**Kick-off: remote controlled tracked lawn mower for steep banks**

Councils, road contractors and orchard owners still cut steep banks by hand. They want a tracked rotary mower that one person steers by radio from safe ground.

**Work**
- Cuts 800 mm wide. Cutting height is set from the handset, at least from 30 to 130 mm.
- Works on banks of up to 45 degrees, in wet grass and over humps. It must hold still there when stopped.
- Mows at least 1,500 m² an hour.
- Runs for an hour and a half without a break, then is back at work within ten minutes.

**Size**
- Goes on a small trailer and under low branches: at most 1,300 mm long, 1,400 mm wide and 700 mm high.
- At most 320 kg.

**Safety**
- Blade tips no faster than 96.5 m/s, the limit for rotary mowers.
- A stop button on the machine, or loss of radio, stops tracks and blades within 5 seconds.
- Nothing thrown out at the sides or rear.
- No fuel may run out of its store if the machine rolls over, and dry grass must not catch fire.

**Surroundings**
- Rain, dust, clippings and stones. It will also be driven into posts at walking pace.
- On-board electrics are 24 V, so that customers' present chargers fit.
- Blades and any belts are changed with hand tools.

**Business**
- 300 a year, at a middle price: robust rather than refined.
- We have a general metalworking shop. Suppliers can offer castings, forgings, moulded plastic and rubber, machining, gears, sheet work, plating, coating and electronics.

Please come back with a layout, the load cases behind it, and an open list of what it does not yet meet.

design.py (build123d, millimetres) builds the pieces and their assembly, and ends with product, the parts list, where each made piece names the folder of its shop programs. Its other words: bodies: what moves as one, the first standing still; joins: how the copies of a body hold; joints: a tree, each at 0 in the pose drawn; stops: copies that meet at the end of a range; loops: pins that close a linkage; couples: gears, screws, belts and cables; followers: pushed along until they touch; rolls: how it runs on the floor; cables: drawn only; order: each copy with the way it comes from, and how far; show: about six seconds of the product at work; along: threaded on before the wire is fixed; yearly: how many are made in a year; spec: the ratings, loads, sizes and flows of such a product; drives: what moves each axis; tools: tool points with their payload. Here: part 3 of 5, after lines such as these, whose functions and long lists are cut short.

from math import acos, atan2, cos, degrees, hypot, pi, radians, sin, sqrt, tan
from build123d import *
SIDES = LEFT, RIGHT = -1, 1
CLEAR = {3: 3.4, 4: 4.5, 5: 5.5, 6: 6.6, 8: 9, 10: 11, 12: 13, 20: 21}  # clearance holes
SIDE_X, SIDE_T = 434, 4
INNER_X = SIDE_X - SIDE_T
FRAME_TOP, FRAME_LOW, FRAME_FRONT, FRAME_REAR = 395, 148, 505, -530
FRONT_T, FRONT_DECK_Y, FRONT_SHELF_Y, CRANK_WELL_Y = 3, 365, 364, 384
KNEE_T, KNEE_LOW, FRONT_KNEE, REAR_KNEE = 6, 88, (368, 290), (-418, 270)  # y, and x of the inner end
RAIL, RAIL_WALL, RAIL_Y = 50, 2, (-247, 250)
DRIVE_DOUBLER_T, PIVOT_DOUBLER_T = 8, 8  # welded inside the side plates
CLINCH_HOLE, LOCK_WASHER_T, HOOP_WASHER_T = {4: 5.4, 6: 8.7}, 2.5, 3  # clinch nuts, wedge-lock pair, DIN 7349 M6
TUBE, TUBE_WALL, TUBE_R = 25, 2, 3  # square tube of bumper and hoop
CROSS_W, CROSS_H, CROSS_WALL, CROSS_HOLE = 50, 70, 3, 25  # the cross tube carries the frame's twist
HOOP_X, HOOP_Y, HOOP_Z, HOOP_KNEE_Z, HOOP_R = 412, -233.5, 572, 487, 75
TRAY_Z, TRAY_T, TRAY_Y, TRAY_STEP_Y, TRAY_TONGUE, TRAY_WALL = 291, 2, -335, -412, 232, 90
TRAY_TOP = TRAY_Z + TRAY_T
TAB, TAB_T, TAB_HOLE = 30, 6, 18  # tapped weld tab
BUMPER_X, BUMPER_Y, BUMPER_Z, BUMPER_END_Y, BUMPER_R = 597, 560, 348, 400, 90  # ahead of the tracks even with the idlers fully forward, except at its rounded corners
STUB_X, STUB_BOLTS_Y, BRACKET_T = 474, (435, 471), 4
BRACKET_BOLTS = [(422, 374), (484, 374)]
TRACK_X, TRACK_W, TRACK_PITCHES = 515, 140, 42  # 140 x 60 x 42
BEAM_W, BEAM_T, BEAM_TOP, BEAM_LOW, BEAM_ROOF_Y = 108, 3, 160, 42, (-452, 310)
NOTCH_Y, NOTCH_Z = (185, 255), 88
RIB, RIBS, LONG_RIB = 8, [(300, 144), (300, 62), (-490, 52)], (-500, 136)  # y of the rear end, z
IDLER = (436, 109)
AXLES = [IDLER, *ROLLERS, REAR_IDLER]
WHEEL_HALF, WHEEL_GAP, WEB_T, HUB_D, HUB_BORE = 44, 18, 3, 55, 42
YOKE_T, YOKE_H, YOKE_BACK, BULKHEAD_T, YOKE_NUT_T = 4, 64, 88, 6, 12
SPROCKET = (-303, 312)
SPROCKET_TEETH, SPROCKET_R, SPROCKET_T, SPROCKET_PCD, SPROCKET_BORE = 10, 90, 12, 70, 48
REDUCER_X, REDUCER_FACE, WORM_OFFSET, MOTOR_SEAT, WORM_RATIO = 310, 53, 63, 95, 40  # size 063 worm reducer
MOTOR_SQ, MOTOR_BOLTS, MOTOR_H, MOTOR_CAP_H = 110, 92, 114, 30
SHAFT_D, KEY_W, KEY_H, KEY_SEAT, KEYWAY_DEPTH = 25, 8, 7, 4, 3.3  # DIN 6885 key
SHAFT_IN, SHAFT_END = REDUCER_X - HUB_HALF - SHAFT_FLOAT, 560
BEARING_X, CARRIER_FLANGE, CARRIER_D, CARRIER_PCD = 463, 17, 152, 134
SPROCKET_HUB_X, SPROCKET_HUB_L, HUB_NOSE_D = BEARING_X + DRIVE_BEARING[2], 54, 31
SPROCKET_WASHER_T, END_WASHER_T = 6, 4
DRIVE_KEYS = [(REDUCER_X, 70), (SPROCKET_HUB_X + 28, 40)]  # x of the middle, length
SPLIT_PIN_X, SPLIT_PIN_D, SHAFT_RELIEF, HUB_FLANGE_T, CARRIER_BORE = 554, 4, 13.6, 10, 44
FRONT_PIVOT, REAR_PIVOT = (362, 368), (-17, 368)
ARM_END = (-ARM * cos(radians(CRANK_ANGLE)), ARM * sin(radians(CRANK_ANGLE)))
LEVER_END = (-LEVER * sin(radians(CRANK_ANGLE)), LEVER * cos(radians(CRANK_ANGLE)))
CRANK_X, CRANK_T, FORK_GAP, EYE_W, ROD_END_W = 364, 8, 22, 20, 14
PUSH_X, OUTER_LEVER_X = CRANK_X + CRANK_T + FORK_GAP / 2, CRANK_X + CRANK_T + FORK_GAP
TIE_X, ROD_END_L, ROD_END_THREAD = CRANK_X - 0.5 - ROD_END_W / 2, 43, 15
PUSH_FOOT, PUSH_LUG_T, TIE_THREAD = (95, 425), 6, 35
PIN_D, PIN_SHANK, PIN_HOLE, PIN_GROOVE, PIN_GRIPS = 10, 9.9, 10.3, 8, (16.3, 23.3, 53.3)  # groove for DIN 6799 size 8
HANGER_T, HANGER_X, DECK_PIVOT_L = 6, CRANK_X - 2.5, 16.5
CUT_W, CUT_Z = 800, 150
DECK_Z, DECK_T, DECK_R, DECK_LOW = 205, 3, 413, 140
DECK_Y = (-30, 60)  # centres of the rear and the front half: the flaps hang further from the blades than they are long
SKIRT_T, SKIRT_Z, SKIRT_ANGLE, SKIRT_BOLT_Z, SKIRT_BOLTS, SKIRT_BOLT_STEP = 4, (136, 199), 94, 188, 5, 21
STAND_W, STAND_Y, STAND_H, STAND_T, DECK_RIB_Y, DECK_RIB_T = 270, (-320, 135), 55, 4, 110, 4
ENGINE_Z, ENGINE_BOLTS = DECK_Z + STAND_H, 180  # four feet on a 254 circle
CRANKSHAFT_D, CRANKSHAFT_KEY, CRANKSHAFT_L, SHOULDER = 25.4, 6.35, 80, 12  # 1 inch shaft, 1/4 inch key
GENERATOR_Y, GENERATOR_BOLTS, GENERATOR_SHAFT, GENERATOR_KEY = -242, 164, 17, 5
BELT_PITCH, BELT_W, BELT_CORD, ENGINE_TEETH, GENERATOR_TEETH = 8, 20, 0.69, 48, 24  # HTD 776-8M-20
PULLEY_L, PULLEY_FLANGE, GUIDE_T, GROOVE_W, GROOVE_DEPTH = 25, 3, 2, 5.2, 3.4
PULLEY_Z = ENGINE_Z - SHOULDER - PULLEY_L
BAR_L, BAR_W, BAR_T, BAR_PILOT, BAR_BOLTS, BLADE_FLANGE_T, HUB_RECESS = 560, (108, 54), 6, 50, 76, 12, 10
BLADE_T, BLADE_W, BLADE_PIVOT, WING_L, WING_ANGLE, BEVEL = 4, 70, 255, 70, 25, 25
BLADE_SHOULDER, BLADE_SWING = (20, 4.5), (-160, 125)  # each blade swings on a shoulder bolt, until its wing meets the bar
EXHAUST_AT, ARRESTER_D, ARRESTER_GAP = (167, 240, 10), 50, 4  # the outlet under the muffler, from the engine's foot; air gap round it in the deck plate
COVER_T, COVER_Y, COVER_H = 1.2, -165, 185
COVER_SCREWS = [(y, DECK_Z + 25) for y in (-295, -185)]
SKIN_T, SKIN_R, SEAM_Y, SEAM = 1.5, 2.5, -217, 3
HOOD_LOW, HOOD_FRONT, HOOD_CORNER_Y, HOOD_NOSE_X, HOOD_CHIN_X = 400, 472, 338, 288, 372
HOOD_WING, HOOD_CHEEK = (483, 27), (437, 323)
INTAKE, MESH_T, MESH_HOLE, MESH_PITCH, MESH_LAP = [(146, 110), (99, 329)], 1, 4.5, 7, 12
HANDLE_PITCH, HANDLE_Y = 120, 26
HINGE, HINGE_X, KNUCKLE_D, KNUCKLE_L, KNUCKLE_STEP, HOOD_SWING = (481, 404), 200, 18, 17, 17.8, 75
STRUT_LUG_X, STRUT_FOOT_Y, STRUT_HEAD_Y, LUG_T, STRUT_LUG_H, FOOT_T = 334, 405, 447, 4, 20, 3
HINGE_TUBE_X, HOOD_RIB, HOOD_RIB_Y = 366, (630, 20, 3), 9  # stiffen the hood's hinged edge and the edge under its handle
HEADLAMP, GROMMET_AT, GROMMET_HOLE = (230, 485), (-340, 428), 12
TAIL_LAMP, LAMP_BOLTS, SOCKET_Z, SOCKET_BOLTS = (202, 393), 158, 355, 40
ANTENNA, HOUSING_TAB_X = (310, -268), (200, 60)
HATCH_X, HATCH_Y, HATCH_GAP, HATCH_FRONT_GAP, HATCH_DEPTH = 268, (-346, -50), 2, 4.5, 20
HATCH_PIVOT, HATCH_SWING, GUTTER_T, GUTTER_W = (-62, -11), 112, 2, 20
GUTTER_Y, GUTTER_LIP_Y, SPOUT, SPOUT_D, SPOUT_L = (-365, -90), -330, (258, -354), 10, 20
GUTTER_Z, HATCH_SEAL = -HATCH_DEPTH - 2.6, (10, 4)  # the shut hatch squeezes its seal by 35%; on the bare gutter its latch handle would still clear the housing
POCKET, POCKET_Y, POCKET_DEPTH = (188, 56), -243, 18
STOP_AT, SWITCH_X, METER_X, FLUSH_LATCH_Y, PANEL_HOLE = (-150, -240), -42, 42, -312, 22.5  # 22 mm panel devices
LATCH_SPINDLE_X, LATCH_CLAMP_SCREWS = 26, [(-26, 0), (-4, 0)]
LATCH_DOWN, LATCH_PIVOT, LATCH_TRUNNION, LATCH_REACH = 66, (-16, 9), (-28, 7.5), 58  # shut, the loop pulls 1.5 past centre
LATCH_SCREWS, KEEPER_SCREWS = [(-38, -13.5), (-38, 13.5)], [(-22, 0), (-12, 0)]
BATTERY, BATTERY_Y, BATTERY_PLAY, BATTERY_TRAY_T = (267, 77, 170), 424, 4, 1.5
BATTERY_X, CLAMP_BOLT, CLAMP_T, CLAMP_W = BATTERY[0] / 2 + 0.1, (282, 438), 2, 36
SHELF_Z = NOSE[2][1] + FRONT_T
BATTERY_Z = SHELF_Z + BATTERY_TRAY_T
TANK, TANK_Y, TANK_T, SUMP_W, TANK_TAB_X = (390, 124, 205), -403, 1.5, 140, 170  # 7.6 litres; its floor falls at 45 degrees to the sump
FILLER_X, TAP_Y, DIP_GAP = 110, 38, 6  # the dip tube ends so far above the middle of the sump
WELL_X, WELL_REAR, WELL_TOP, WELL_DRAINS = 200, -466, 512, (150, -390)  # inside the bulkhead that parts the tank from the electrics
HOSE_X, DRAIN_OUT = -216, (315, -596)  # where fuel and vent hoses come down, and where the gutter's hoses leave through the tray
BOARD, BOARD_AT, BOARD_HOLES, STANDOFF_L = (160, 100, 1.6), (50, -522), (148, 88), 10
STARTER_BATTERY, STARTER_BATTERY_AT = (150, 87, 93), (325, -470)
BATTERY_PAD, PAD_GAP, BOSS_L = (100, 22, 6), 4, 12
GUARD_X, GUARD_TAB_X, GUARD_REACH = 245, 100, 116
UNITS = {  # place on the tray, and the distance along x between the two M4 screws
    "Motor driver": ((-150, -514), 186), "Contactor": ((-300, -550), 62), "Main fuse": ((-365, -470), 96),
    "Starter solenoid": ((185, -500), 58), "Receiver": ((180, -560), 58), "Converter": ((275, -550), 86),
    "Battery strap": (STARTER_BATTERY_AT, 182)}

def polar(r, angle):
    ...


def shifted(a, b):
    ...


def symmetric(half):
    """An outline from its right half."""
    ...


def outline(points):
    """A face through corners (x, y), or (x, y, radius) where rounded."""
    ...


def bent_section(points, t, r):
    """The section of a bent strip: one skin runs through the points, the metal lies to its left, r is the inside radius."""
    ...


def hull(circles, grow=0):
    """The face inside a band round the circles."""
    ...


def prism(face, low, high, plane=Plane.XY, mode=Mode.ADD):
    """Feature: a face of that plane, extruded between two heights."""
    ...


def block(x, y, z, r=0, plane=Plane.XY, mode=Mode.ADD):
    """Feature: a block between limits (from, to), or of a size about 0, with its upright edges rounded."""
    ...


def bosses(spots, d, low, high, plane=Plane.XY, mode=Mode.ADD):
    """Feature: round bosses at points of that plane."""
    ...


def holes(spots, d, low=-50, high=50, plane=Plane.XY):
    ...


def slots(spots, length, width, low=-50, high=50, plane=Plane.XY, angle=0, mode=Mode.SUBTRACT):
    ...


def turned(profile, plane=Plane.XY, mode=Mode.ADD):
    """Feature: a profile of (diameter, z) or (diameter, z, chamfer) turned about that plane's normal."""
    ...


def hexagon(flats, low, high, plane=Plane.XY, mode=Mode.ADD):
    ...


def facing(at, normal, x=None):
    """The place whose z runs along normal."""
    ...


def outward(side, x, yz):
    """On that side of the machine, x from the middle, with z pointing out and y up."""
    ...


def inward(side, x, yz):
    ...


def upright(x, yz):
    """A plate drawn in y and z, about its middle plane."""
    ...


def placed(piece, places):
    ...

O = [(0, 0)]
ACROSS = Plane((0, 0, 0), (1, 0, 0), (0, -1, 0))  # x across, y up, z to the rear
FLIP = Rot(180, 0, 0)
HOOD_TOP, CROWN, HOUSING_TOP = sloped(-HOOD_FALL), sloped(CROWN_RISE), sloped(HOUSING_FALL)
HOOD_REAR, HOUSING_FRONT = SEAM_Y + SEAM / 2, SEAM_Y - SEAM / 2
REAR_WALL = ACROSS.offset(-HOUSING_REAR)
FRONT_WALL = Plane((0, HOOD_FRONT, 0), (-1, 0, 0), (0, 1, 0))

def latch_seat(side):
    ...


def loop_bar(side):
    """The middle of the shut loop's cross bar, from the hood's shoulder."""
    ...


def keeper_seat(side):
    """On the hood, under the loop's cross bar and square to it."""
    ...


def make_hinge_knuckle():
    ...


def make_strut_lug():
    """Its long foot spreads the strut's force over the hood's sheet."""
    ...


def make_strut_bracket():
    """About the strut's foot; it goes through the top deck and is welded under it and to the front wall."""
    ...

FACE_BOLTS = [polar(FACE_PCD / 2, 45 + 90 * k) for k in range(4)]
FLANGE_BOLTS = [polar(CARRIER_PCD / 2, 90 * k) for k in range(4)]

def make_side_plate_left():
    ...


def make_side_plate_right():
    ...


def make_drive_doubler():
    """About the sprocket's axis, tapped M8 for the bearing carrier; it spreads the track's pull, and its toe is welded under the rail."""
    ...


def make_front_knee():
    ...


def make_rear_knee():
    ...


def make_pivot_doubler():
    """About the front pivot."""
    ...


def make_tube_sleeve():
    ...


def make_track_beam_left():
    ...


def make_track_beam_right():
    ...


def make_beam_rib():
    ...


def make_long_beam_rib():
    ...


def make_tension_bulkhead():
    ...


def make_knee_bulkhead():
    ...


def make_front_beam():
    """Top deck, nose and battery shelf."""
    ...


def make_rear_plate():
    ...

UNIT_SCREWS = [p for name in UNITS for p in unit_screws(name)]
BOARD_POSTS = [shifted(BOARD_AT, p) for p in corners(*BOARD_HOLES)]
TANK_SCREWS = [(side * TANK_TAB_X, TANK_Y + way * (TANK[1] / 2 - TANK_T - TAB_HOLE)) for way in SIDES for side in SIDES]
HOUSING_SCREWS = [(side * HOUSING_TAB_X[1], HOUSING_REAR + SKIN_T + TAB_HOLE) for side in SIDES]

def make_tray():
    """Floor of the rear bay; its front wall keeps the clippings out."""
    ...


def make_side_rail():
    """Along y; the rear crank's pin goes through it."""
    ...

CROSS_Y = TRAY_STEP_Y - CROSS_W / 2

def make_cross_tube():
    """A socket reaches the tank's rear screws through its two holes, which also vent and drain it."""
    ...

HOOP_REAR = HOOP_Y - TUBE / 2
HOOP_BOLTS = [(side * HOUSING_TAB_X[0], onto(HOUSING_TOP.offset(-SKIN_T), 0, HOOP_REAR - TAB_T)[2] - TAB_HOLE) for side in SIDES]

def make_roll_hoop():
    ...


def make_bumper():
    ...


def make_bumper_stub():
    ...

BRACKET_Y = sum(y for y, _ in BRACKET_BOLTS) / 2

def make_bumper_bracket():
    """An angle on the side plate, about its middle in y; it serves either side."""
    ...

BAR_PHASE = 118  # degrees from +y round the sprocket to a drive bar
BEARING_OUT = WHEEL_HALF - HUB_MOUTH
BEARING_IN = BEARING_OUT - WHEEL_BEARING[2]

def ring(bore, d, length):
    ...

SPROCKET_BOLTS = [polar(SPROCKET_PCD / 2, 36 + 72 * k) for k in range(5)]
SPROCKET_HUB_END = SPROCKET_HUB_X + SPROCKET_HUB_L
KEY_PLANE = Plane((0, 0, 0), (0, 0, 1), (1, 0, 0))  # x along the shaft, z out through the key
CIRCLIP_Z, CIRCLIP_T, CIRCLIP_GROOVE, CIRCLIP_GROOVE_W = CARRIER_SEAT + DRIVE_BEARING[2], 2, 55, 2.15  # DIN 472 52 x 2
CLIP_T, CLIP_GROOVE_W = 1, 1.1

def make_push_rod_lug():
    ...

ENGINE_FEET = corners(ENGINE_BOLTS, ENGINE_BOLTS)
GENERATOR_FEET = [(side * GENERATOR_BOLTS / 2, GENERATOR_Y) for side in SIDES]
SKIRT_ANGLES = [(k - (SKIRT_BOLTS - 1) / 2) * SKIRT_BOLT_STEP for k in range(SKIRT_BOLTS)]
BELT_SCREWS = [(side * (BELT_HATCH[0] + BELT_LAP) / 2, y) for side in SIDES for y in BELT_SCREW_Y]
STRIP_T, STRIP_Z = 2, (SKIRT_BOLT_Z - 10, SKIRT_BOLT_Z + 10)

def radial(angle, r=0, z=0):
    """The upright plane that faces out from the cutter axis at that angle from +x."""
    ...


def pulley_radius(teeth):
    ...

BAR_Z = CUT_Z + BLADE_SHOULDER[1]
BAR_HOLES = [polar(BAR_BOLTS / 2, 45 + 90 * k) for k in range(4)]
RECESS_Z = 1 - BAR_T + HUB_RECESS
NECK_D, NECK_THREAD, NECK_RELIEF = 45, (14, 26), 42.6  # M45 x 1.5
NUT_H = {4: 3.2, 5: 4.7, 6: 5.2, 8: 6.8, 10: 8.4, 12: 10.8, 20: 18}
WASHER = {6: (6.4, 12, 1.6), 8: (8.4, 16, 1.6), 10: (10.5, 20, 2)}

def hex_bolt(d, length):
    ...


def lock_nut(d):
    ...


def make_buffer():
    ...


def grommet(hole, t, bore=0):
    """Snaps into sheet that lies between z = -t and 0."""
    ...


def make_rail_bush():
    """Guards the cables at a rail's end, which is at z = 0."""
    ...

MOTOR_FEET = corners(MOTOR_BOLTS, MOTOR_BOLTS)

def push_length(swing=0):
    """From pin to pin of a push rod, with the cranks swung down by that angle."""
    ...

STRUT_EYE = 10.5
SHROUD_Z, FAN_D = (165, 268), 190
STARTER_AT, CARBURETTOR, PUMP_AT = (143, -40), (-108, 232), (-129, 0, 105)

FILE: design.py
def make_starter():
    with BuildPart() as starter:
        turned([(0, 50), (70, 50, 4), (70, 145), (44, 150), (44, SHROUD_Z[0]), (0, SHROUD_Z[0])], Plane((*STARTER_AT, 0)))
        bosses([(STARTER_AT[1], 70)], 10, STARTER_AT[0], STARTER_AT[0] + 46, Plane.YZ)
    return starter.part


GENERATOR_H, BRAKE_H = 130, 40


def make_generator():
    with BuildPart() as generator:
        prism(hull([(-GENERATOR_BOLTS / 2, 0, 14), (0, -4, 52), (GENERATOR_BOLTS / 2, 0, 14), (0, 4, 52)]), 0, 22)
        turned([(0, 0), (128, 0), (128, 105, 3), (112, 105), (112, GENERATOR_H, 3), (0, GENERATOR_H)])
        holes([polar(66, 15 * k + 7.5) for k in range(24)], 11, 30, 100)
        holes(O, 90.8, 15, 100)
        holes(O, 25.1, 0, GENERATOR_H)
        holes([(x, 0) for x, _ in GENERATOR_FEET], 10)
    return generator.part


GENERATOR_END = 1 - SHOULDER - PULLEY_L


def make_generator_rotor():
    d = GENERATOR_SHAFT - 0.02
    with BuildPart() as rotor:
        turned([(0, GENERATOR_END + 22), (8, GENERATOR_END + 22), (8, GENERATOR_END), (d, GENERATOR_END, 0.5), (d, GUIDE_T - SHOULDER), (25, GUIDE_T - SHOULDER), (25, 25), (90, 25), (90, 90), (25, 90), (25, GENERATOR_H + 20), (0, GENERATOR_H + 20)])
        slots([(-SHOULDER - PULLEY_L / 2, 0)], 20, GENERATOR_KEY, (GENERATOR_SHAFT - GENERATOR_KEY) / 2, 20, KEY_PLANE)
    return rotor.part


def make_cutter_brake():
    """On the generator's free end: springs shut it unless its coil is fed, and through the belt it stops engine and blades."""
    with BuildPart() as brake:
        turned([(25.1, 0), (105, 0), (105, BRAKE_H, 2), (0, BRAKE_H), (0, 22), (25.1, 22)])
    return brake.part


def make_belt():
    """Its teeth are left off."""
    wheels = [(0, 0, pulley_radius(ENGINE_TEETH)), (0, GENERATOR_Y, pulley_radius(GENERATOR_TEETH))]
    with BuildPart() as belt:
        prism(hull(wheels, 2.6) - hull(wheels, 0.05), 0, BELT_W)
    return belt.part


# ---------------------------------------------------------------- Bought units: fittings

def make_handle():
    x = HANDLE_PITCH / 2
    with BuildPart() as handle:
        prism(outline(symmetric([(x - 11, 33, 3), (x - 11, 0), (x + 11, 0), (x + 11, 20, 3), (x - 7, 40, 3)])), -12, 12, ACROSS)
        holes([(-x, 0), (x, 0)], CLEAR[6])
        holes([(-x, 0), (x, 0)], 11.5, 10, 50)
    return handle.part


def make_latch_base():
    """Toggle latch: x runs forward from the seam."""
    with BuildPart() as base:
        block((-43, -8), 36, (0, 1.5), 3)
        for side in SIDES:
            prism(outline([(-23, 1), (-9, 1), (-10, 14, 4), (-21, 14, 4)]), *sorted((side * 5, side * 7)), ACROSS)
        holes([LATCH_PIVOT], 4.1, plane=ACROSS)
        holes(LATCH_SCREWS, CLEAR[4])
    return base.part


GRIP_PLANE = Plane(Pos(-38, 0, 13) * Rot(0, 15, 0))  # the lever's tang is cranked up for a finger
LATCH_TANG = (-24, 1), 9.6, 3, 0, GRIP_PLANE


def make_latch_lever():
    with BuildPart() as lever:
        prism(outline([(-11, 4, 4), (-11, 14, 4), (-38, 16), (-38, 10), (-34, 1.5), (-28, 1.5), (-24, 4)]), -4.8, 4.8, ACROSS)
        block(*LATCH_TANG)
        bosses([LATCH_PIVOT], 4, -7.3, 7.3, ACROSS)
        holes([LATCH_TRUNNION], 6.1, plane=ACROSS)
    return lever.part


def make_latch_grip():
    with BuildPart() as grip:
        prism(outline([(-1, -9, 2), (-1, 9, 2), (-30, 9, 8.5), (-30, -9, 8.5)]), -3.5, 3.5, GRIP_PLANE)
        fillet(grip.edges().group_by(Axis(GRIP_PLANE.origin, GRIP_PLANE.z_dir))[-1], 1.5)
        block(*LATCH_TANG, mode=Mode.SUBTRACT)
    return grip.part


def make_latch_loop():
    """The U-bolt on its trunnion."""
    x, z = LATCH_TRUNNION
    with BuildPart() as loop:
        with BuildLine():
            FilletPolyline((x, -11, z), (x + LATCH_REACH, -11, z), (x + LATCH_REACH, 11, z), (x, 11, z), radius=4)
        with BuildSketch(Plane((x, -11, z), z_dir=(1, 0, 0))):
            Circle(2)
        sweep()
        bosses([LATCH_TRUNNION], 6, -15, 15, ACROSS)
        for side in SIDES:
            hexagon(6.5, -5.8, 5.8, Plane((x, side * 11, z), (0, 0, 1), (1, 0, 0)))  # the nuts that set its reach
    return loop.part


def make_latch_keeper():
    """The loop's bar bears on the root of a notch in each cheek, under a lip."""
    z = loop_bar(RIGHT).Z
    with BuildPart() as keeper:
        block((-28, 9), 13, (0, 2))
        for side in SIDES:
            prism(outline([(-28, 2), (9, 2), (9, 4), (3, z - 2.05), (1.5, z - 2.05), (1.5, z + 5, 1.5), (-7, z + 5, 4), (-28, 5)]), *sorted((side * 5, side * 6.5)), ACROSS)
        slots([(3, z)], 10, 4.1, plane=ACROSS)
        holes(KEEPER_SCREWS, CLEAR[4])
    return keeper.part


def make_flush_latch():
    with BuildPart() as latch:
        slots(O, 88, 28, 0, 5, mode=Mode.ADD)
        fillet(latch.edges().group_by(Axis.Z)[-1], 1.5)
        slots(O, 78, 22, -14, 0, mode=Mode.ADD)
        holes([(LATCH_SPINDLE_X, 0)], 10.1)
        holes(LATCH_CLAMP_SCREWS, 4, -14, -4)
    return latch.part


TONGUE_Z = GUTTER_Z - GUTTER_T


def make_flush_latch_handle():
    with BuildPart() as handle:
        slots([(LATCH_SPINDLE_X - 22, 0)], 62, 18, 5.1, 8, mode=Mode.ADD)
        fillet(handle.edges().group_by(Axis.Z)[-1], 1.5)
        bosses([(LATCH_SPINDLE_X, 0)], 10, TONGUE_Z, 5.1)
        block((LATCH_SPINDLE_X - 3, LATCH_SPINDLE_X + 3), 6, (TONGUE_Z - 2.5, TONGUE_Z))
        holes([(LATCH_SPINDLE_X, 0)], 4, TONGUE_Z - 3, TONGUE_Z + 9)
    return handle.part


def make_latch_tongue():
    """Its leading edge is a ramp, which draws the hatch down on its seal."""
    with BuildPart() as tongue:
        prism(hull([(0, 0, 8), (0, -25, 6)]), -3, 0)
        prism(outline([(0, 0), (9, -2.8), (9, 0)]), 12, 35, ACROSS, Mode.SUBTRACT)
        block(6.1, 6.1, 10, mode=Mode.SUBTRACT)
    return tongue.part


def make_latch_clamp():
    with BuildPart() as clamp:
        prism(bent_section([(-13.5, -SKIN_T), (-13.5, -15.5), (13.5, -15.5), (13.5, -SKIN_T)], 1.5, 0.5), -34, 4, Plane.YZ)
        holes(LATCH_CLAMP_SCREWS, CLEAR[4])
    return clamp.part


def make_stop_body():
    """With its yellow collar and legend disc."""
    with BuildPart() as body:
        turned([(0, -46), (20, -46), (20, -14), (22, -14), (22, 0), (60, 0), (60, 1), (32, 1), (30, 8), (14.2, 8), (14.2, 0), (0, 0)])
    return body.part


def make_stop_mushroom():
    with BuildPart() as button:
        turned([(0, 4), (14, 4), (14, 12), (33, 12), (33, 17), (40, 18), (40, 22), (36, 25), (22, 27), (0, 27.5)])
    return button.part


def make_power_switch():
    with BuildPart() as switch:
        turned([(0, -36), (20, -36), (20, -12), (22, -12), (22, 0), (29, 0), (29, 6, 1), (23, 6), (23, 3), (0, 3)])
        block(5, 3, (3, 26), 1)
    return switch.part


def make_meter():
    with BuildPart() as meter:
        block(66, 31, (0, 2), 4)
        block(46, 16, (1.4, 3), 1, mode=Mode.SUBTRACT)
        block(60, 26, (-22, 0), 1.2)
        for side in SIDES:
            prism(outline([(side * 30, -SKIN_T - 0.05), (side * 30.75, -SKIN_T - 0.05), (side * 30, -7)]), -4, 4, ACROSS)  # spring barbs
    return meter.part


def make_antenna():
    with BuildPart() as puck:
        turned([(0, -14), (12, -14), (12, 0), (45, 0), (45, 15), (42, 17.5), (24, 19), (0, 19.5)])
    return puck.part


def make_charge_socket():
    with BuildPart() as socket:
        prism(hull([(-SOCKET_BOLTS / 2, 0, 6), (0, -0.5, 15), (SOCKET_BOLTS / 2, 0, 6), (0, 0.5, 15)]), 0, 2.5)
        turned([(0, -20), (22, -20), (22, 0), (28, 0), (28, 15, 1.5), (0, 15)])
        holes([(side * SOCKET_BOLTS / 2, 0) for side in SIDES], CLEAR[4])
    return socket.part


def make_lamp():
    """Lies behind its panel, which is at z = 0."""
    with BuildPart() as lamp:
        block(142, 54, (-24, 0), 8)
        block(LAMP_BOLTS + 18, 22, (-10, 0), 8)
        block(134, 48, (-3, 0), 6, mode=Mode.SUBTRACT)
        holes([(side * LAMP_BOLTS / 2, 0) for side in SIDES], 6)
    return lamp.part


def make_lens():
    with BuildPart() as lens:
        block(134, 48, (-3, -0.2), 6)
    return lens.part


TAP_PLUG, TAP_BARB, VENT_BARB = 15, 30, 22


def make_fuel_tap():
    """Screws into z = 0 with its dip tube below; the barb for 6 mm hose points along -x."""
    foot = TANK_T + DIP_GAP - TANK[2] - BOSS_L
    with BuildPart() as tap:
        hexagon(17, 0, 6)
        turned([(0, foot), (7, foot), (7, -11), (10, -11, 0.6), (10, 0), (0, 0)])
        bosses([(0, TAP_PLUG)], 20, -12, 10, ACROSS)
        bosses([(0, TAP_PLUG)], 7, -TAP_BARB, 0, Plane.YZ)
        holes(O, 4, foot, TAP_PLUG)
        holes([(0, TAP_PLUG)], 4, -TAP_BARB, 0, Plane.YZ)
        holes([(0, TAP_PLUG)], 12.05, -12, 6, ACROSS)
    return tap.part


def make_vent_valve():
    """Its float shuts it when fuel reaches it or the mower rolls over; the float is left off."""
    with BuildPart() as valve:
        hexagon(17, 0, 6)
        turned([(0, -11), (10, -11, 0.6), (10, 0), (16, 0), (16, TAP_PLUG + 6, 1.5), (0, TAP_PLUG + 6)])
        bosses([(0, TAP_PLUG)], 5.5, -VENT_BARB, 0, Plane.YZ)
        holes(O, 3, -11, TAP_PLUG + 2)
        holes([(0, TAP_PLUG)], 3, -VENT_BARB, 0, Plane.YZ)
    return valve.part


def make_fuel_tap_lever():
    """The tap's plug, about its axis; drawn open."""
    with BuildPart() as lever:
        bosses(O, 12, -6, 20)
        block((-6, 22), 5, (13, 23), 2)
        holes(O, 4, -7, 2, Plane.YZ)
        holes(O, 4, -7, 2, ACROSS)
    return lever.part


def make_fuel_cap():
    low, top = NECK_THREAD
    with BuildPart() as cap:
        turned([(NECK_D, low), (56, low), (56, top + 6, 2), (0, top + 6), (0, top), (NECK_D, top)])
        holes([polar(31, 45 * k) for k in range(8)], 10)
    return cap.part


# ---------------------------------------------------------------- Bought units: electrics

POST_H, POST_THREAD = 6, 12  # tapped M6


def posts(size):
    """Where a battery's two terminals stand."""
    return [(side * (size[0] / 2 - 22), 12 - size[1] / 2) for side in SIDES]


def battery(size):
    with BuildPart() as box:
        block(size[0], size[1], (0, size[2]))
        fillet(box.edges(), 3)
        bosses(posts(size), 14, size[2], size[2] + POST_H)
        holes(posts(size), 6, size[2] + POST_H - POST_THREAD, size[2] + POST_H)
    return box.part


FUSE_STUD = (0, -27, 21)


def make_battery_fuse():
    """A cube fuse on its holder, about the battery post."""
    with BuildPart() as fuse:
        block(18, (FUSE_STUD[1] - 12, 9), (0, 3), 3)
        block(21, (FUSE_STUD[1] - 11, FUSE_STUD[1] + 11), (3, 14), 2)
        bosses([FUSE_STUD[:2]], 8, 14, FUSE_STUD[2])
        holes(O, CLEAR[6])
    return fuse.part


def unit_base(name, width):
    """Feature: the foot plate of a unit on the tray."""
    pitch = UNITS[name][1]
    block(pitch + 12, width, (0, 2), 3)
    holes([(side * pitch / 2, 0) for side in SIDES], CLEAR[4])


DRIVER_TERMINALS = [side * (12 + 15 * k) for side in SIDES for k in range(5)]  # +, U, V, W, - outward from the middle


def make_motor_driver():
    with BuildPart() as driver:
        unit_base("Motor driver", 80)
        block(170, 80, (0, 62), 2)
        block(170, (-58, -40), (0, 28))
        for x in DRIVER_TERMINALS:
            block((x - 6.5, x + 6.5), (-58, -42), (22, 28), mode=Mode.SUBTRACT)
        for x, width in ((-58, 26), (0, 48), (58, 26)):  # encoder A, control port, encoder B
            prism(outline([(x - width / 2 + 2, 44, 2), (x + width / 2 - 2, 44, 2), (x + width / 2, 54, 2), (x - width / 2, 54, 2)]), 40, 45, ACROSS)
    return driver.part


def make_contactor():
    with BuildPart() as contactor:
        unit_base("Contactor", 30)
        turned([(0, 0), (46, 0), (46, 56, 2), (0, 56)])
        bosses([(-13, 0), (13, 0)], 8, 56, 66)
    return contactor.part


CONTROL_STUD = (5, -7, 30)

def make_main_fuse():
    with BuildPart() as fuse:
        unit_base("Main fuse", 30)
        block(82, 30, (0, 22), 3)
        bosses([(-30, 0), (30, 0)], 8, 22, 34)
        bosses([CONTROL_STUD[:2]], 5, 22, CONTROL_STUD[2])
    return fuse.part


def make_starter_solenoid():
    with BuildPart() as solenoid:
        unit_base("Starter solenoid", 22)
        bosses(O, 40, 0, 36)
        block(44, 44, (36, 52), 6)
        bosses([(-13, 0), (13, 0)], 6, 52, 66)
    return solenoid.part


def make_receiver():
    with BuildPart() as receiver:
        unit_base("Receiver", 20)
        block(46, 28, (0, 16), 2)
    return receiver.part


def make_converter():
    with BuildPart() as converter:
        unit_base("Converter", 50)
        block(72, 56, (0, 22), 2)
        for x in range(-32, 33, 8):
            block((x - 1, x + 1), 56, (22, 30))
    return converter.part


# ---------------------------------------------------------------- Where the copies stand: mostly left before right

def both(place):
    return [place(side) for side in SIDES]


def each(places, *moves):
    return [place * move for place in places for move in moves]


def at(spots, z=0):
    return [Pos(x, y, z) for x, y in spots]


def ends(z):
    return Pos(0, 0, z), FLIP * Pos(0, 0, z)


def drive_seat(x):
    """On both sprocket axes, with the keyways toward a drive bar of the track."""
    return both(lambda side: facing((side * x, *SPROCKET), (side, 0, 0), (0, *polar(1, BAR_PHASE))))


def aimed(x, start, end):
    """At start, with z toward end, and y on top if end is further forward."""
    return facing((x, *start), (0, end[0] - start[0], end[1] - start[1]), (-1, 0, 0))


def clip_on(pins, grip):
    return each(pins, Pos(0, 0, -grip - CLIP_T - 0.05))


UP = lambda z: Pos(0, 0, z)
WHEELS = [outward(side, TRACK_X, axle) for side in SIDES for axle in AXLES]
IDLERS, REAR_IDLERS = WHEELS[::5], WHEELS[4::5]
ROAD_WHEELS, FIXED_WHEELS = [w for k, w in enumerate(WHEELS) if 0 < k % 5 < 4], [w for k, w in enumerate(WHEELS) if k % 5]
TENSION_AXES = both(lambda side: facing((side * TRACK_X, NOTCH_Y[1], IDLER[1]), (0, 1, 0), (-1, 0, 0)))
REDUCERS = both(lambda side: upright(side * REDUCER_X, SPROCKET))
WORMS = both(lambda side: Pos(side * REDUCER_X, SPROCKET[0] - WORM_OFFSET, SPROCKET[1]))
MOTORS = each(WORMS, UP(MOTOR_SEAT))
FRONT_ARM, REAR_ARM, FRONT_LEVER, REAR_LEVER = (shifted(pivot, end) for end in (ARM_END, LEVER_END) for pivot in (FRONT_PIVOT, REAR_PIVOT))
CRANK_OUT = CRANK_X + CRANK_T
PIVOTS = [outward(side, SIDE_X, pivot) for pivot in (FRONT_PIVOT, REAR_PIVOT) for side in SIDES]
ENGINE, GENERATOR = UP(ENGINE_Z), Pos(0, GENERATOR_Y, ENGINE_Z)
SHAFT_ENDS = each(drive_seat(SHAFT_IN) + [Pos(0, GENERATOR_Y, PULLEY_Z)], FLIP)
MOUTH = Pos(0, DECK_Y[1]) * Rot(0, 0, 90)
SKIRT_SEATS = [MOUTH * radial(angle, DECK_R, SKIRT_BOLT_Z).location for angle in SKIRT_ANGLES]
BLADES = [Rot(0, 0, angle) * UP(CUT_Z) for angle in (0, 180)]
BLADE_PIVOTS, CENTRE_SEAT = each(BLADES, Pos(BLADE_PIVOT, 0, BLADE_SHOULDER[1])), UP(BAR_Z + BAR_T + RECESS_Z) * FLIP
TANK_SEAT = Pos(0, TANK_Y, TRAY_TOP)
FUEL_BOSSES = each([TANK_SEAT], *at([(0, TAP_Y), (0, 0)], TANK[2]))
FUEL_TAP, VENT_VALVE = each(FUEL_BOSSES, UP(BOSS_L))
GUARD_SEAT = Pos(0, WELL_REAR - COVER_T, WELL_TOP)
ENGINE_FIXINGS, HUB_FIXINGS = each(at(ENGINE_FEET + GENERATOR_FEET, ENGINE_Z - STAND_T), FLIP), each(at(BAR_HOLES, BAR_Z), FLIP)
SPROCKET_FIXINGS = each(drive_seat(TRACK_X + SPROCKET_T / 2), *at(SPROCKET_BOLTS))
HOOP_FIXINGS = [facing((x, HOOP_REAR, z), (0, 1, 0)) for x, z in HOOP_BOLTS]
PLUS_POST = Pos(-BATTERY_X, BATTERY_Y, BATTERY_Z) * Pos(*posts(BATTERY)[0], BATTERY[2] + POST_H)
TOP = HOUSING_TOP.location
POCKET_FLOOR = TOP * Pos(0, POCKET_Y, -POCKET_DEPTH)
FLUSH_LATCH, LATCH_SPINDLE = TOP * Pos(0, FLUSH_LATCH_Y), TOP * Pos(LATCH_SPINDLE_X, FLUSH_LATCH_Y)
HATCH_PIVOTS = both(lambda side: TOP * outward(side, HATCH_X, HATCH_PIVOT))
LATCHES, KEEPERS = both(latch_seat), both(keeper_seat)
LATCH_FIXINGS = each(LATCHES, *at(LATCH_SCREWS)) + each(KEEPERS, *at(KEEPER_SCREWS))
LAMPS = [wall.location * Pos(side * lamp[0], lamp[1]) for wall, lamp in ((REAR_WALL, TAIL_LAMP), (FRONT_WALL, HEADLAMP)) for side in SIDES]
LAMP_FIXINGS = each(LAMPS, *at([(side * LAMP_BOLTS / 2, 0) for side in SIDES]))
SOCKET = REAR_WALL.location * Pos(0, SOCKET_Z)
SOCKET_FIXINGS = each([SOCKET], *at([(side * SOCKET_BOLTS / 2, 0) for side in SIDES]))
HANDLE_FIXINGS = both(lambda side: CROWN.location * Pos(side * HANDLE_PITCH / 2, HANDLE_Y))
BRACKET_FIXINGS = [outward(side, SIDE_X, spot) for side in SIDES for spot in BRACKET_BOLTS]
STUB_FIXINGS = [Pos(side * STUB_X, y, BUMPER_Z) for side in SIDES for y in STUB_BOLTS_Y]
HINGES = both(lambda side: outward(side, HINGE_X - KNUCKLE_L / 2, HINGE))
HOOD_LUG = HOOD_TOP.location * Pos(STRUT_LUG_X, STRUT_HEAD_Y, -SKIN_T - STRUT_LUG_H)
STRUT_FOOT, STRUT_HEAD = (STRUT_FOOT_Y, FRAME_TOP + STRUT_LUG_H), tuple(HOOD_LUG.position)[1:]
STRUT_X = STRUT_LUG_X - LUG_T / 2 - 1 - STRUT_EYE / 2
FLARE = degrees(atan2(HOOD_WING[0] - SIDE_X, HOOD_WING[1] - HOOD_REAR))
HOOD_FEET = both(lambda side: Pos(side * SIDE_X, HOOD_REAR, HOOD_LOW) * Rot(0, 0, side * (90 - FLARE)) * Pos(side * 26, SKIN_T))
DECK_PIVOTS = [inward(side, CRANK_X, end) for end in (FRONT_ARM, REAR_ARM) for side in SIDES]
SHORT_PINS = [inward(RIGHT, STRUT_X - STRUT_EYE / 2, end) for end in (STRUT_FOOT, STRUT_HEAD)]
MEDIUM_PINS = both(lambda side: outward(side, CRANK_OUT, REAR_LEVER)) + both(lambda side: outward(side, PUSH_X + 11.25, PUSH_FOOT))
LONG_PINS = both(lambda side: outward(side, OUTER_LEVER_X + CRANK_T, FRONT_LEVER)) + each(HINGES, UP(KNUCKLE_L + KNUCKLE_STEP))
ROD_ENDS = [aimed(side * TIE_X, *pair) for side in SIDES for pair in ((FRONT_LEVER, REAR_LEVER), (REAR_LEVER, FRONT_LEVER))]
CLAMP_RODS = both(lambda side: Pos(side * CLAMP_BOLT[0], CLAMP_BOLT[1]))
BATTERY_TOP, BOARD_Z = BATTERY_Z + BATTERY[2], TRAY_Z + STANDOFF_L

AT = {
    # Frame and bumper
    "Side plate left": [Pos()], "Side plate right": [Pos()], "Front beam": [Pos()], "Tray": [Pos()],
    "Rear plate": [ACROSS.offset(-FRAME_REAR - SIDE_T).location],
    "Side rail": both(lambda side: Pos(side * (INNER_X - RAIL / 2), 0, FRAME_TOP - RAIL / 2)),
    "Cross tube": [upright(0, (CROSS_Y, TRAY_Z - CROSS_H / 2))],
    "Roll hoop": [ACROSS.offset(-HOOP_Y).location],
    "Track beam left": [Pos(-TRACK_X, 0)], "Track beam right": [Pos(TRACK_X, 0)],
    "Beam rib": [facing((side * (TRACK_X + BEAM_W / 2 + RIB / 2), *spot), (0, 1, 0)) for side in SIDES for spot in RIBS],
    "Long beam rib": both(lambda side: facing((side * (TRACK_X + BEAM_W / 2 + RIB / 2), *LONG_RIB), (0, 1, 0))),
    "Tension bulkhead": TENSION_AXES, "Knee bulkhead": both(lambda side: facing((side * TRACK_X, REAR_KNEE[0] - BULKHEAD_T / 2, IDLER[1]), (0, 1, 0), (-1, 0, 0))),
    **{name: both(lambda side: facing((0, y, 0), (0, -side, 0), (side, 0, 0))) for name, (y, _) in (("Front knee", FRONT_KNEE), ("Rear knee", REAR_KNEE))},
    "Push rod lug": both(lambda side: upright(side * PUSH_X, PUSH_FOOT)),
    "Drive doubler": both(lambda side: upright(side * (INNER_X - DRIVE_DOUBLER_T / 2), SPROCKET)),
    "Pivot doubler": both(lambda side: upright(side * (INNER_X - PIVOT_DOUBLER_T / 2), FRONT_PIVOT)),
    "Tube sleeve": HOOP_FIXINGS + each(STUB_FIXINGS, UP(-TUBE / 2)),
    "Rail bush": [facing((side * (INNER_X - RAIL / 2), y, FRAME_TOP - RAIL / 2), (0, way, 0)) for side in SIDES for way, y in zip(SIDES, RAIL_Y)],
    "Grommet": at([GROMMET_AT], FRAME_TOP), "Vent grommet": at([(HOSE_X, TANK_Y)], TRAY_TOP),
    "Strut bracket": [upright(STRUT_LUG_X, STRUT_FOOT)], "Strut lug": [HOOD_LUG * facing((0, 0, 0), (-1, 0, 0))],
    "Hinge knuckle": each(HINGES, UP(-KNUCKLE_STEP), UP(KNUCKLE_STEP)) + HINGES,
    "Bumper": [UP(BUMPER_Z)],
    "Bumper stub": both(lambda side: Pos(side * STUB_X, 0, BUMPER_Z)),
    "Bumper bracket": both(lambda side: Pos(side * SIDE_X, BRACKET_Y) * Rot(0, 0, 90 - side * 90)),
    "Bracket bolt": each(BRACKET_FIXINGS, UP(BRACKET_T + WASHER[8][2])),
    "Bumper bolt": each(STUB_FIXINGS, UP(TUBE / 2 + WASHER[8][2])),
    "Washer M8": each(BRACKET_FIXINGS, UP(BRACKET_T)) + each(STUB_FIXINGS, UP(TUBE / 2)),
    "Lock nut M8": each(BRACKET_FIXINGS, FLIP * UP(SIDE_T)) + each(STUB_FIXINGS, FLIP * UP(TUBE / 2 + BRACKET_T)),
    "Hood buffer": each(HOOD_FEET, Pos(0, 30, FRAME_TOP - HOOD_LOW) * FLIP),
    # Undercarriage
    "Track": both(lambda side: Pos(side * TRACK_X, 0)),
    "Wheel hub": WHEELS,
    "Idler web": each(IDLERS, *ends(WHEEL_GAP)), "Idler rim": each(IDLERS, *ends(WHEEL_GAP)),
    "Roller web": each(ROAD_WHEELS, *ends(WHEEL_GAP)), "Roller rim": each(ROAD_WHEELS, *ends(WHEEL_GAP)),
    "Rear idler web": each(REAR_IDLERS, *ends(WHEEL_GAP)), "Rear idler rim": each(REAR_IDLERS, *ends(WHEEL_GAP)),
    "Wheel bearing outer": each(WHEELS, *ends(BEARING_IN)), "Wheel bearing inner": each(WHEELS, *ends(BEARING_IN)),
    "Bearing spacer": WHEELS,
    "Axle spacer": each(FIXED_WHEELS, *ends(BEARING_OUT)), "Idler spacer": each(IDLERS, *ends(BEARING_OUT)),
    "Axle bolt": each(WHEELS, UP(BEAM_W / 2)), "Axle nut": each(WHEELS, FLIP * UP(BEAM_W / 2)), "Axle lock nut": each(WHEELS, FLIP * UP(BEAM_W / 2 + NUT_H[20])),
    "Tension yoke": both(lambda side: Pos(side * TRACK_X, *IDLER)),
    "Yoke nut": each(TENSION_AXES, UP(IDLER[0] - YOKE_BACK - YOKE_NUT_T - NOTCH_Y[1])), "Tension screw": each(TENSION_AXES, FLIP),
    "Thrust nut": each(TENSION_AXES, UP(BULKHEAD_T)), "Thrust lock nut": each(TENSION_AXES, UP(BULKHEAD_T + NUT_H[12])),
    # Track drives
    "Reducer case": REDUCERS, "Reducer bearing": each(REDUCERS, *ends(28)), "Reducer seal": each(REDUCERS, *ends(45)),
    "Worm wheel": drive_seat(REDUCER_X), "Worm": WORMS, "Worm foot bearing": each(WORMS, UP(-50)), "Worm head bearing": each(WORMS, UP(44)),
    "Motor housing": MOTORS, "Motor stator": MOTORS, "Motor rotor": MOTORS, "Motor cap": MOTORS,
    "Motor brake": each(MOTORS, UP(MOTOR_H)), "Motor encoder": each(MOTORS, UP(MOTOR_H + 17)),
    "Motor screw": each(MOTORS, *at(MOTOR_FEET, 10)),
    "Drive spacer": both(lambda side: outward(side, REDUCER_X + REDUCER_FACE, SPROCKET)),
    "Bearing carrier": both(lambda side: outward(side, SIDE_X, SPROCKET)),
    "Carrier screw": each(both(lambda side: outward(side, SIDE_X, SPROCKET)), *at(FACE_BOLTS, CARRIER_FLANGE)),
    "Flange screw": each(both(lambda side: outward(side, SIDE_X, SPROCKET)), *at(FLANGE_BOLTS, CARRIER_FLANGE)),
    "Drive bearing outer": drive_seat(BEARING_X), "Drive bearing inner": drive_seat(BEARING_X), "Circlip": drive_seat(SIDE_X + CIRCLIP_Z),
    "Drive shaft": drive_seat(0), "End washer": SHAFT_ENDS, "End bolt": each(SHAFT_ENDS, UP(END_WASHER_T + LOCK_WASHER_T)),
    "Lock washer M8": each(SHAFT_ENDS, UP(END_WASHER_T)) + SPROCKET_FIXINGS,
    "Reducer key": each(drive_seat(DRIVE_KEYS[0][0]), Pos(SHAFT_D / 2 - KEY_SEAT, 0)),
    "Sprocket key": each(drive_seat(DRIVE_KEYS[1][0]), Pos(SHAFT_D / 2 - KEY_SEAT, 0)),
    "Sprocket hub": drive_seat(SPROCKET_HUB_X), "Sprocket": drive_seat(TRACK_X - SPROCKET_T / 2),
    "Sprocket bolt": each(SPROCKET_FIXINGS, UP(LOCK_WASHER_T)),
    "Sprocket washer": drive_seat(SPROCKET_HUB_END),
    "Castle nut": drive_seat(SPROCKET_HUB_END + SPROCKET_WASHER_T), "Split pin": each(drive_seat(SPLIT_PIN_X), KEY_PLANE.location),
    # Deck lift
    "Lift tube": [upright(-OUTER_LEVER_X, FRONT_PIVOT)],
    "Front crank": both(lambda side: upright(side * (CRANK_X + CRANK_T / 2), FRONT_PIVOT)),
    "Outer lever": both(lambda side: upright(side * (OUTER_LEVER_X + CRANK_T / 2), FRONT_PIVOT)),
    "Rear crank": both(lambda side: upright(side * (CRANK_X + CRANK_T / 2), REAR_PIVOT)),
    "Pivot bush": both(lambda side: outward(side, OUTER_LEVER_X + CRANK_T, FRONT_PIVOT)) + both(lambda side: outward(side, CRANK_OUT, REAR_PIVOT))
                  + each(DECK_PIVOTS, UP(CRANK_X - HANGER_X + HANGER_T)),
    "Deck pivot": DECK_PIVOTS, "Deck bolt": each(DECK_PIVOTS, UP(DECK_PIVOT_L + LOCK_WASHER_T)),
    "Front pivot": each(PIVOTS[:2], FLIP * UP(SIDE_T + PIVOT_DOUBLER_T)), "Rear pivot": each(PIVOTS[2:], FLIP * UP(SIDE_T)),
    "Pivot washer": PIVOTS, "Front pivot screw": each(PIVOTS[:2], UP(WASHER[10][2])), "Pivot screw": each(PIVOTS[2:], UP(WASHER[10][2])),
    "Short pin": SHORT_PINS, "Medium pin": MEDIUM_PINS, "Long pin": LONG_PINS,
    "E-clip": [clip for pins, grip in zip((SHORT_PINS, MEDIUM_PINS, LONG_PINS), PIN_GRIPS) for clip in clip_on(pins, grip)],
    "Tie rod": each(ROD_ENDS[::2], UP(ROD_END_L - ROD_END_THREAD)), "Rod end": ROD_ENDS, "Tie rod nut": each(ROD_ENDS, UP(ROD_END_L) * Rot(0, 0, 30)),
    "Push rod case": both(lambda side: aimed(side * PUSH_X, PUSH_FOOT, FRONT_LEVER)),
    "Push rod": both(lambda side: aimed(side * PUSH_X, PUSH_FOOT, FRONT_LEVER) * UP(push_length())),
    # Deck, engine and cutter
    "Deck plate": [UP(DECK_Z - DECK_T)], "Deck rim": [Pos(0, DECK_Y[1])], "Engine stand": [ENGINE],
    "Deck rib": [facing((side * STAND_W / 2, way * DECK_RIB_Y, DECK_Z), (0, -side, 0), (side, 0, 0)) for side in SIDES for way in SIDES],
    "Deck hanger": both(lambda side: upright(side * (HANGER_X - HANGER_T / 2), ((FRONT_ARM[0] + REAR_ARM[0]) / 2, DECK_Z))),
    "Skirt": [MOUTH], "Skirt strip": [MOUTH], "Skirt bolt": SKIRT_SEATS,
    "Engine block": [ENGINE], "Engine shroud": [ENGINE], "Crankshaft": [ENGINE], "Air cleaner": [ENGINE], "Muffler": [ENGINE], "Starter": [ENGINE],
    "Fan ring": [ENGINE * UP(SHROUD_Z[1])], "Spark arrester": [ENGINE * Pos(*EXHAUST_AT) * FLIP], "Fuel pump": [ENGINE * Pos(*PUMP_AT)],
    "Crankshaft key": [ENGINE * Pos((CRANKSHAFT_D - CRANKSHAFT_KEY) / 2, 0, -CRANKSHAFT_L / 2 - 4)],
    "Engine pulley": [UP(PULLEY_Z)], "Belt": [UP(PULLEY_Z + PULLEY_FLANGE + 1)],
    "Generator": [GENERATOR], "Generator rotor": [GENERATOR], "Generator pulley": [Pos(0, GENERATOR_Y, PULLEY_Z)],
    "Generator key": [GENERATOR * Pos((GENERATOR_SHAFT - GENERATOR_KEY) / 2, 0, -SHOULDER - PULLEY_L / 2)],
    "Belt guide": [GENERATOR * UP(-SHOULDER)], "Cutter brake": [GENERATOR * UP(GENERATOR_H)],
    "Lock washer M10": ENGINE_FIXINGS + HUB_FIXINGS + each(DECK_PIVOTS, UP(DECK_PIVOT_L)),
    "Engine bolt": each(ENGINE_FIXINGS, UP(LOCK_WASHER_T)), "Hub bolt": each(HUB_FIXINGS, UP(LOCK_WASHER_T)),
    "Belt cover": [UP(DECK_Z - 2 * DECK_T)], "Belt cover nut": at(BELT_SCREWS, DECK_Z), "Belt cover bolt": each(at(BELT_SCREWS, DECK_Z - 2 * DECK_T), FLIP),
    "Generator cover": [ENGINE * UP(COVER_H)],
    "Cover screw": [outward(side, STAND_W / 2 + COVER_T, spot) for side in SIDES for spot in COVER_SCREWS],
    "Blade hub": [UP(BAR_Z + BAR_T)], "Blade bar": [UP(BAR_Z)], "Blade": BLADES,
    "Blade bolt": each(BLADE_PIVOTS, FLIP), "Blade nut": each(BLADE_PIVOTS, UP(BAR_T)),
    "Blade washer": [CENTRE_SEAT], "Centre lock washer": [CENTRE_SEAT * UP(BAR_T)], "Centre bolt": [CENTRE_SEAT * UP(BAR_T + LOCK_WASHER_T)],
    # Supply and electrics
    "Tank shell": [TANK_SEAT], "Tank back": [TANK_SEAT], "Tank floor": [TANK_SEAT], "Fuel bulkhead": [Pos()],
    "Edge guard": [upright(-WELL_X - COVER_T / 2, (TRAY_Y - TRAY_T, WELL_TOP))],
    "Filler neck": [TANK_SEAT * Pos(FILLER_X, 0, TANK[2])], "Fuel cap": [TANK_SEAT * Pos(FILLER_X, 0, TANK[2])],
    "Fuel boss": FUEL_BOSSES, "Vent valve": [VENT_VALVE], "Fuel tap": [FUEL_TAP], "Fuel tap lever": [FUEL_TAP * Pos(0, 0, TAP_PLUG) * Rot(-90, 0, 0)],
    "Splash guard": [GUARD_SEAT], "Guard screw": both(lambda side: GUARD_SEAT * Pos(side * GUARD_TAB_X, -TAB_HOLE, COVER_T)),
    "Weld tab": [Pos(x, y, TRAY_TOP) * Rot(0, 0, 180 * (y > TANK_Y)) * Pos(0, -TAB_HOLE) for x, y in TANK_SCREWS]
                + each(at(HOUSING_SCREWS, TRAY_TOP), Pos(0, -TAB_HOLE)) + [facing((x, HOOP_REAR - TAB_T, z + TAB_HOLE), (0, 1, 0)) for x, z in HOOP_BOLTS]
                + both(lambda side: GUARD_SEAT * Pos(side * GUARD_TAB_X, 0) * FLIP),
    "Tray screw": each(at(TANK_SCREWS + HOUSING_SCREWS, TRAY_Z), FLIP),
    "Hoop washer": each(HOOP_FIXINGS, UP(TUBE)), "Hoop screw": each(HOOP_FIXINGS, UP(TUBE + HOOP_WASHER_T)),
    "Battery fuse": [PLUS_POST], "Terminal screw": [PLUS_POST * UP(3)],
    "Battery tray": [Pos(0, BATTERY_Y, SHELF_Z) * FLIP], "Battery": both(lambda side: Pos(side * BATTERY_X, BATTERY_Y, BATTERY_Z)),
    "Battery liner": [Pos(0, BATTERY_Y, BATTERY_Z + BATTERY_TRAY_T)], "Battery clamp": [Pos(0, BATTERY_Y, BATTERY_TOP)], "Clamp rod": each(CLAMP_RODS, UP(BATTERY_TOP + 13)),
    "Lock nut M6": each(SKIRT_SEATS, FLIP * UP(DECK_T + SKIRT_T + STRIP_T + 0.04)) + each(CLAMP_RODS, UP(SHELF_Z - FRONT_T) * FLIP) + each(CLAMP_RODS, UP(BATTERY_TOP + CLAMP_T))
                   + each(HANDLE_FIXINGS, FLIP * UP(SKIN_T)),
    "Starter battery": at([STARTER_BATTERY_AT], TRAY_TOP), "Battery pad": each(at([STARTER_BATTERY_AT], TRAY_TOP + STARTER_BATTERY[2] + PAD_GAP), FLIP),
    **{name: at([spot], TRAY_TOP) for name, (spot, _) in UNITS.items()},
    "Unit screw": at(UNIT_SCREWS, TRAY_TOP + 2), "Clinch nut": each(at(UNIT_SCREWS, TRAY_Z), FLIP),
    "Standoff": at(BOARD_POSTS, TRAY_Z), "Control board": at([BOARD_AT], BOARD_Z), "Board screw": at(BOARD_POSTS, BOARD_Z + BOARD[2]),
    # Rear housing and hatch
    "Rear housing": [Pos()], "Housing back": [Pos()], "Hatch": [TOP], "Switch pocket": [POCKET_FLOOR * UP(-SKIN_T) * FLIP],
    "Hatch gutter": [TOP], "Hatch seal": [TOP * UP(GUTTER_Z)], "Drain spout": both(lambda side: TOP * Pos(side * SPOUT[0], SPOUT[1], TONGUE_Z) * FLIP),
    "Hatch screw": each(HATCH_PIVOTS, FLIP * UP(SKIN_T)), "Hatch washer": each(HATCH_PIVOTS, UP(0), UP(1)), "Hatch nut": each(HATCH_PIVOTS, UP(HATCH_GAP + GUTTER_T)),
    "Stop button": [TOP * Pos(*STOP_AT)], "Stop mushroom": [TOP * Pos(*STOP_AT)],
    "Power switch": [POCKET_FLOOR * Pos(SWITCH_X, 0)], "Meter": [POCKET_FLOOR * Pos(METER_X, 0)],
    "Panel nut": each([TOP * Pos(*STOP_AT), POCKET_FLOOR * Pos(SWITCH_X, 0)], FLIP * UP(SKIN_T)),
    "Flush latch": [FLUSH_LATCH], "Flush latch handle": [FLUSH_LATCH], "Latch clamp": [FLUSH_LATCH], "Latch tongue": [LATCH_SPINDLE * UP(TONGUE_Z)],
    "Flush latch screw": each(each([FLUSH_LATCH], *at(LATCH_CLAMP_SCREWS, -15.5)) + [LATCH_SPINDLE * UP(TONGUE_Z - 3)], FLIP),
    "Antenna": [TOP * Pos(*ANTENNA)], "Antenna nut": [TOP * Pos(*ANTENNA) * FLIP * UP(SKIN_T)],
    "Charge socket": [SOCKET],
    "Lamp": each(LAMPS, UP(-SKIN_T)), "Tail lens": each(LAMPS[:2], UP(-SKIN_T)), "Head lens": each(LAMPS[2:], UP(-SKIN_T)),
    "Lamp washer": LAMP_FIXINGS, "Lamp bolt": each(LAMP_FIXINGS, UP(WASHER[6][2])),
    "Latch base": LATCHES, "Latch lever": LATCHES, "Latch grip": LATCHES, "Latch loop": LATCHES, "Latch keeper": KEEPERS,
    "Fitting screw": each(LATCH_FIXINGS[:4], UP(1.5)) + each(LATCH_FIXINGS[4:], UP(2)) + each(SOCKET_FIXINGS, UP(2.5)),
    "Lock nut M4": each(LATCH_FIXINGS + SOCKET_FIXINGS, FLIP * UP(SKIN_T)),
    # Hood
    "Hood shell": [Pos()], "Hood nose": [Pos()], "Hood crown": [Pos()], "Intake mesh": [CROWN.location * UP(-SKIN_T - MESH_T)], "Hood foot": HOOD_FEET,
    "Hinge tube": [upright(0, (HOOD_FRONT - SKIN_T - TUBE / 2, HOOD_LOW + TUBE / 2))], "Hood rib": [CROWN.location * Pos(0, HOOD_RIB_Y, -SKIN_T) * ACROSS.location],
    "Handle": [CROWN.location * Pos(0, HANDLE_Y)], "Handle screw": each(HANDLE_FIXINGS, UP(10)),
    "Strut cylinder": [aimed(STRUT_X, STRUT_FOOT, STRUT_HEAD) * UP(hypot(STRUT_HEAD[0] - STRUT_FOOT[0], STRUT_HEAD[1] - STRUT_FOOT[1]))],
    "Strut rod": [aimed(STRUT_X, STRUT_FOOT, STRUT_HEAD)],
}


if __name__ == "__main__":
    assembly = Compound(children=[
        AT["Side plate left"][0] * make_side_plate_left(),  # Side plate left-1
        AT["Side plate right"][0] * make_side_plate_right(),  # Side plate right-1
        AT["Front beam"][0] * make_front_beam(),  # Front beam-1
        AT["Tray"][0] * make_tray(),  # Tray-1
        AT["Rear plate"][0] * make_rear_plate(),  # Rear plate-1
        *placed(make_side_rail(), AT["Side rail"]),  # Side rail
        AT["Cross tube"][0] * make_cross_tube(),  # Cross tube-1
        AT["Roll hoop"][0] * make_roll_hoop(),  # Roll hoop-1
        AT["Track beam left"][0] * make_track_beam_left(),  # Track beam left-1
        AT["Track beam right"][0] * make_track_beam_right(),  # Track beam right-1
        *placed(make_beam_rib(), AT["Beam rib"]),  # Beam rib
        *placed(make_long_beam_rib(), AT["Long beam rib"]),  # Long beam rib
        *placed(make_tension_bulkhead(), AT["Tension bulkhead"]),  # Tension bulkhead
        *placed(make_knee_bulkhead(), AT["Knee bulkhead"]),  # Knee bulkhead
        *placed(make_front_knee(), AT["Front knee"]),  # Front knee
        *placed(make_rear_knee(), AT["Rear knee"]),  # Rear knee
        *placed(make_push_rod_lug(), AT["Push rod lug"]),  # Push rod lug
        *placed(make_drive_doubler(), AT["Drive doubler"]),  # Drive doubler
        *placed(make_pivot_doubler(), AT["Pivot doubler"]),  # Pivot doubler
        *placed(make_tube_sleeve(), AT["Tube sleeve"]),  # Tube sleeve
        *placed(make_rail_bush(), AT["Rail bush"]),  # Rail bush
        AT["Grommet"][0] * grommet(GROMMET_HOLE, FRONT_T, 6),  # Grommet-1
        AT["Vent grommet"][0] * grommet(GROMMET_HOLE, TRAY_T, 8),  # Vent grommet-1
        AT["Strut bracket"][0] * make_strut_bracket(),  # Strut bracket-1
        AT["Strut lug"][0] * make_strut_lug(),  # Strut lug-1
        *placed(make_hinge_knuckle(), AT["Hinge knuckle"]),  # Hinge knuckle

        AT["Bumper"][0] * make_bumper(),  # Bumper-1
        *placed(make_bumper_stub(), AT["Bumper stub"]),  # Bumper stub
        *placed(make_bumper_bracket(), AT["Bumper bracket"]),  # Bumper bracket
        *placed(hex_bolt(8, 20), AT["Bracket bolt"]),  # Bracket bolt
        *placed(hex_bolt(8, 60), AT["Bumper bolt"]),  # Bumper bolt
        *placed(ring(*WASHER[8]), AT["Washer M8"]),  # Washer M8
        *placed(lock_nut(8), AT["Lock nut M8"]),  # Lock nut M8
        *placed(make_buffer(), AT["Hood buffer"]),  # Hood buffer
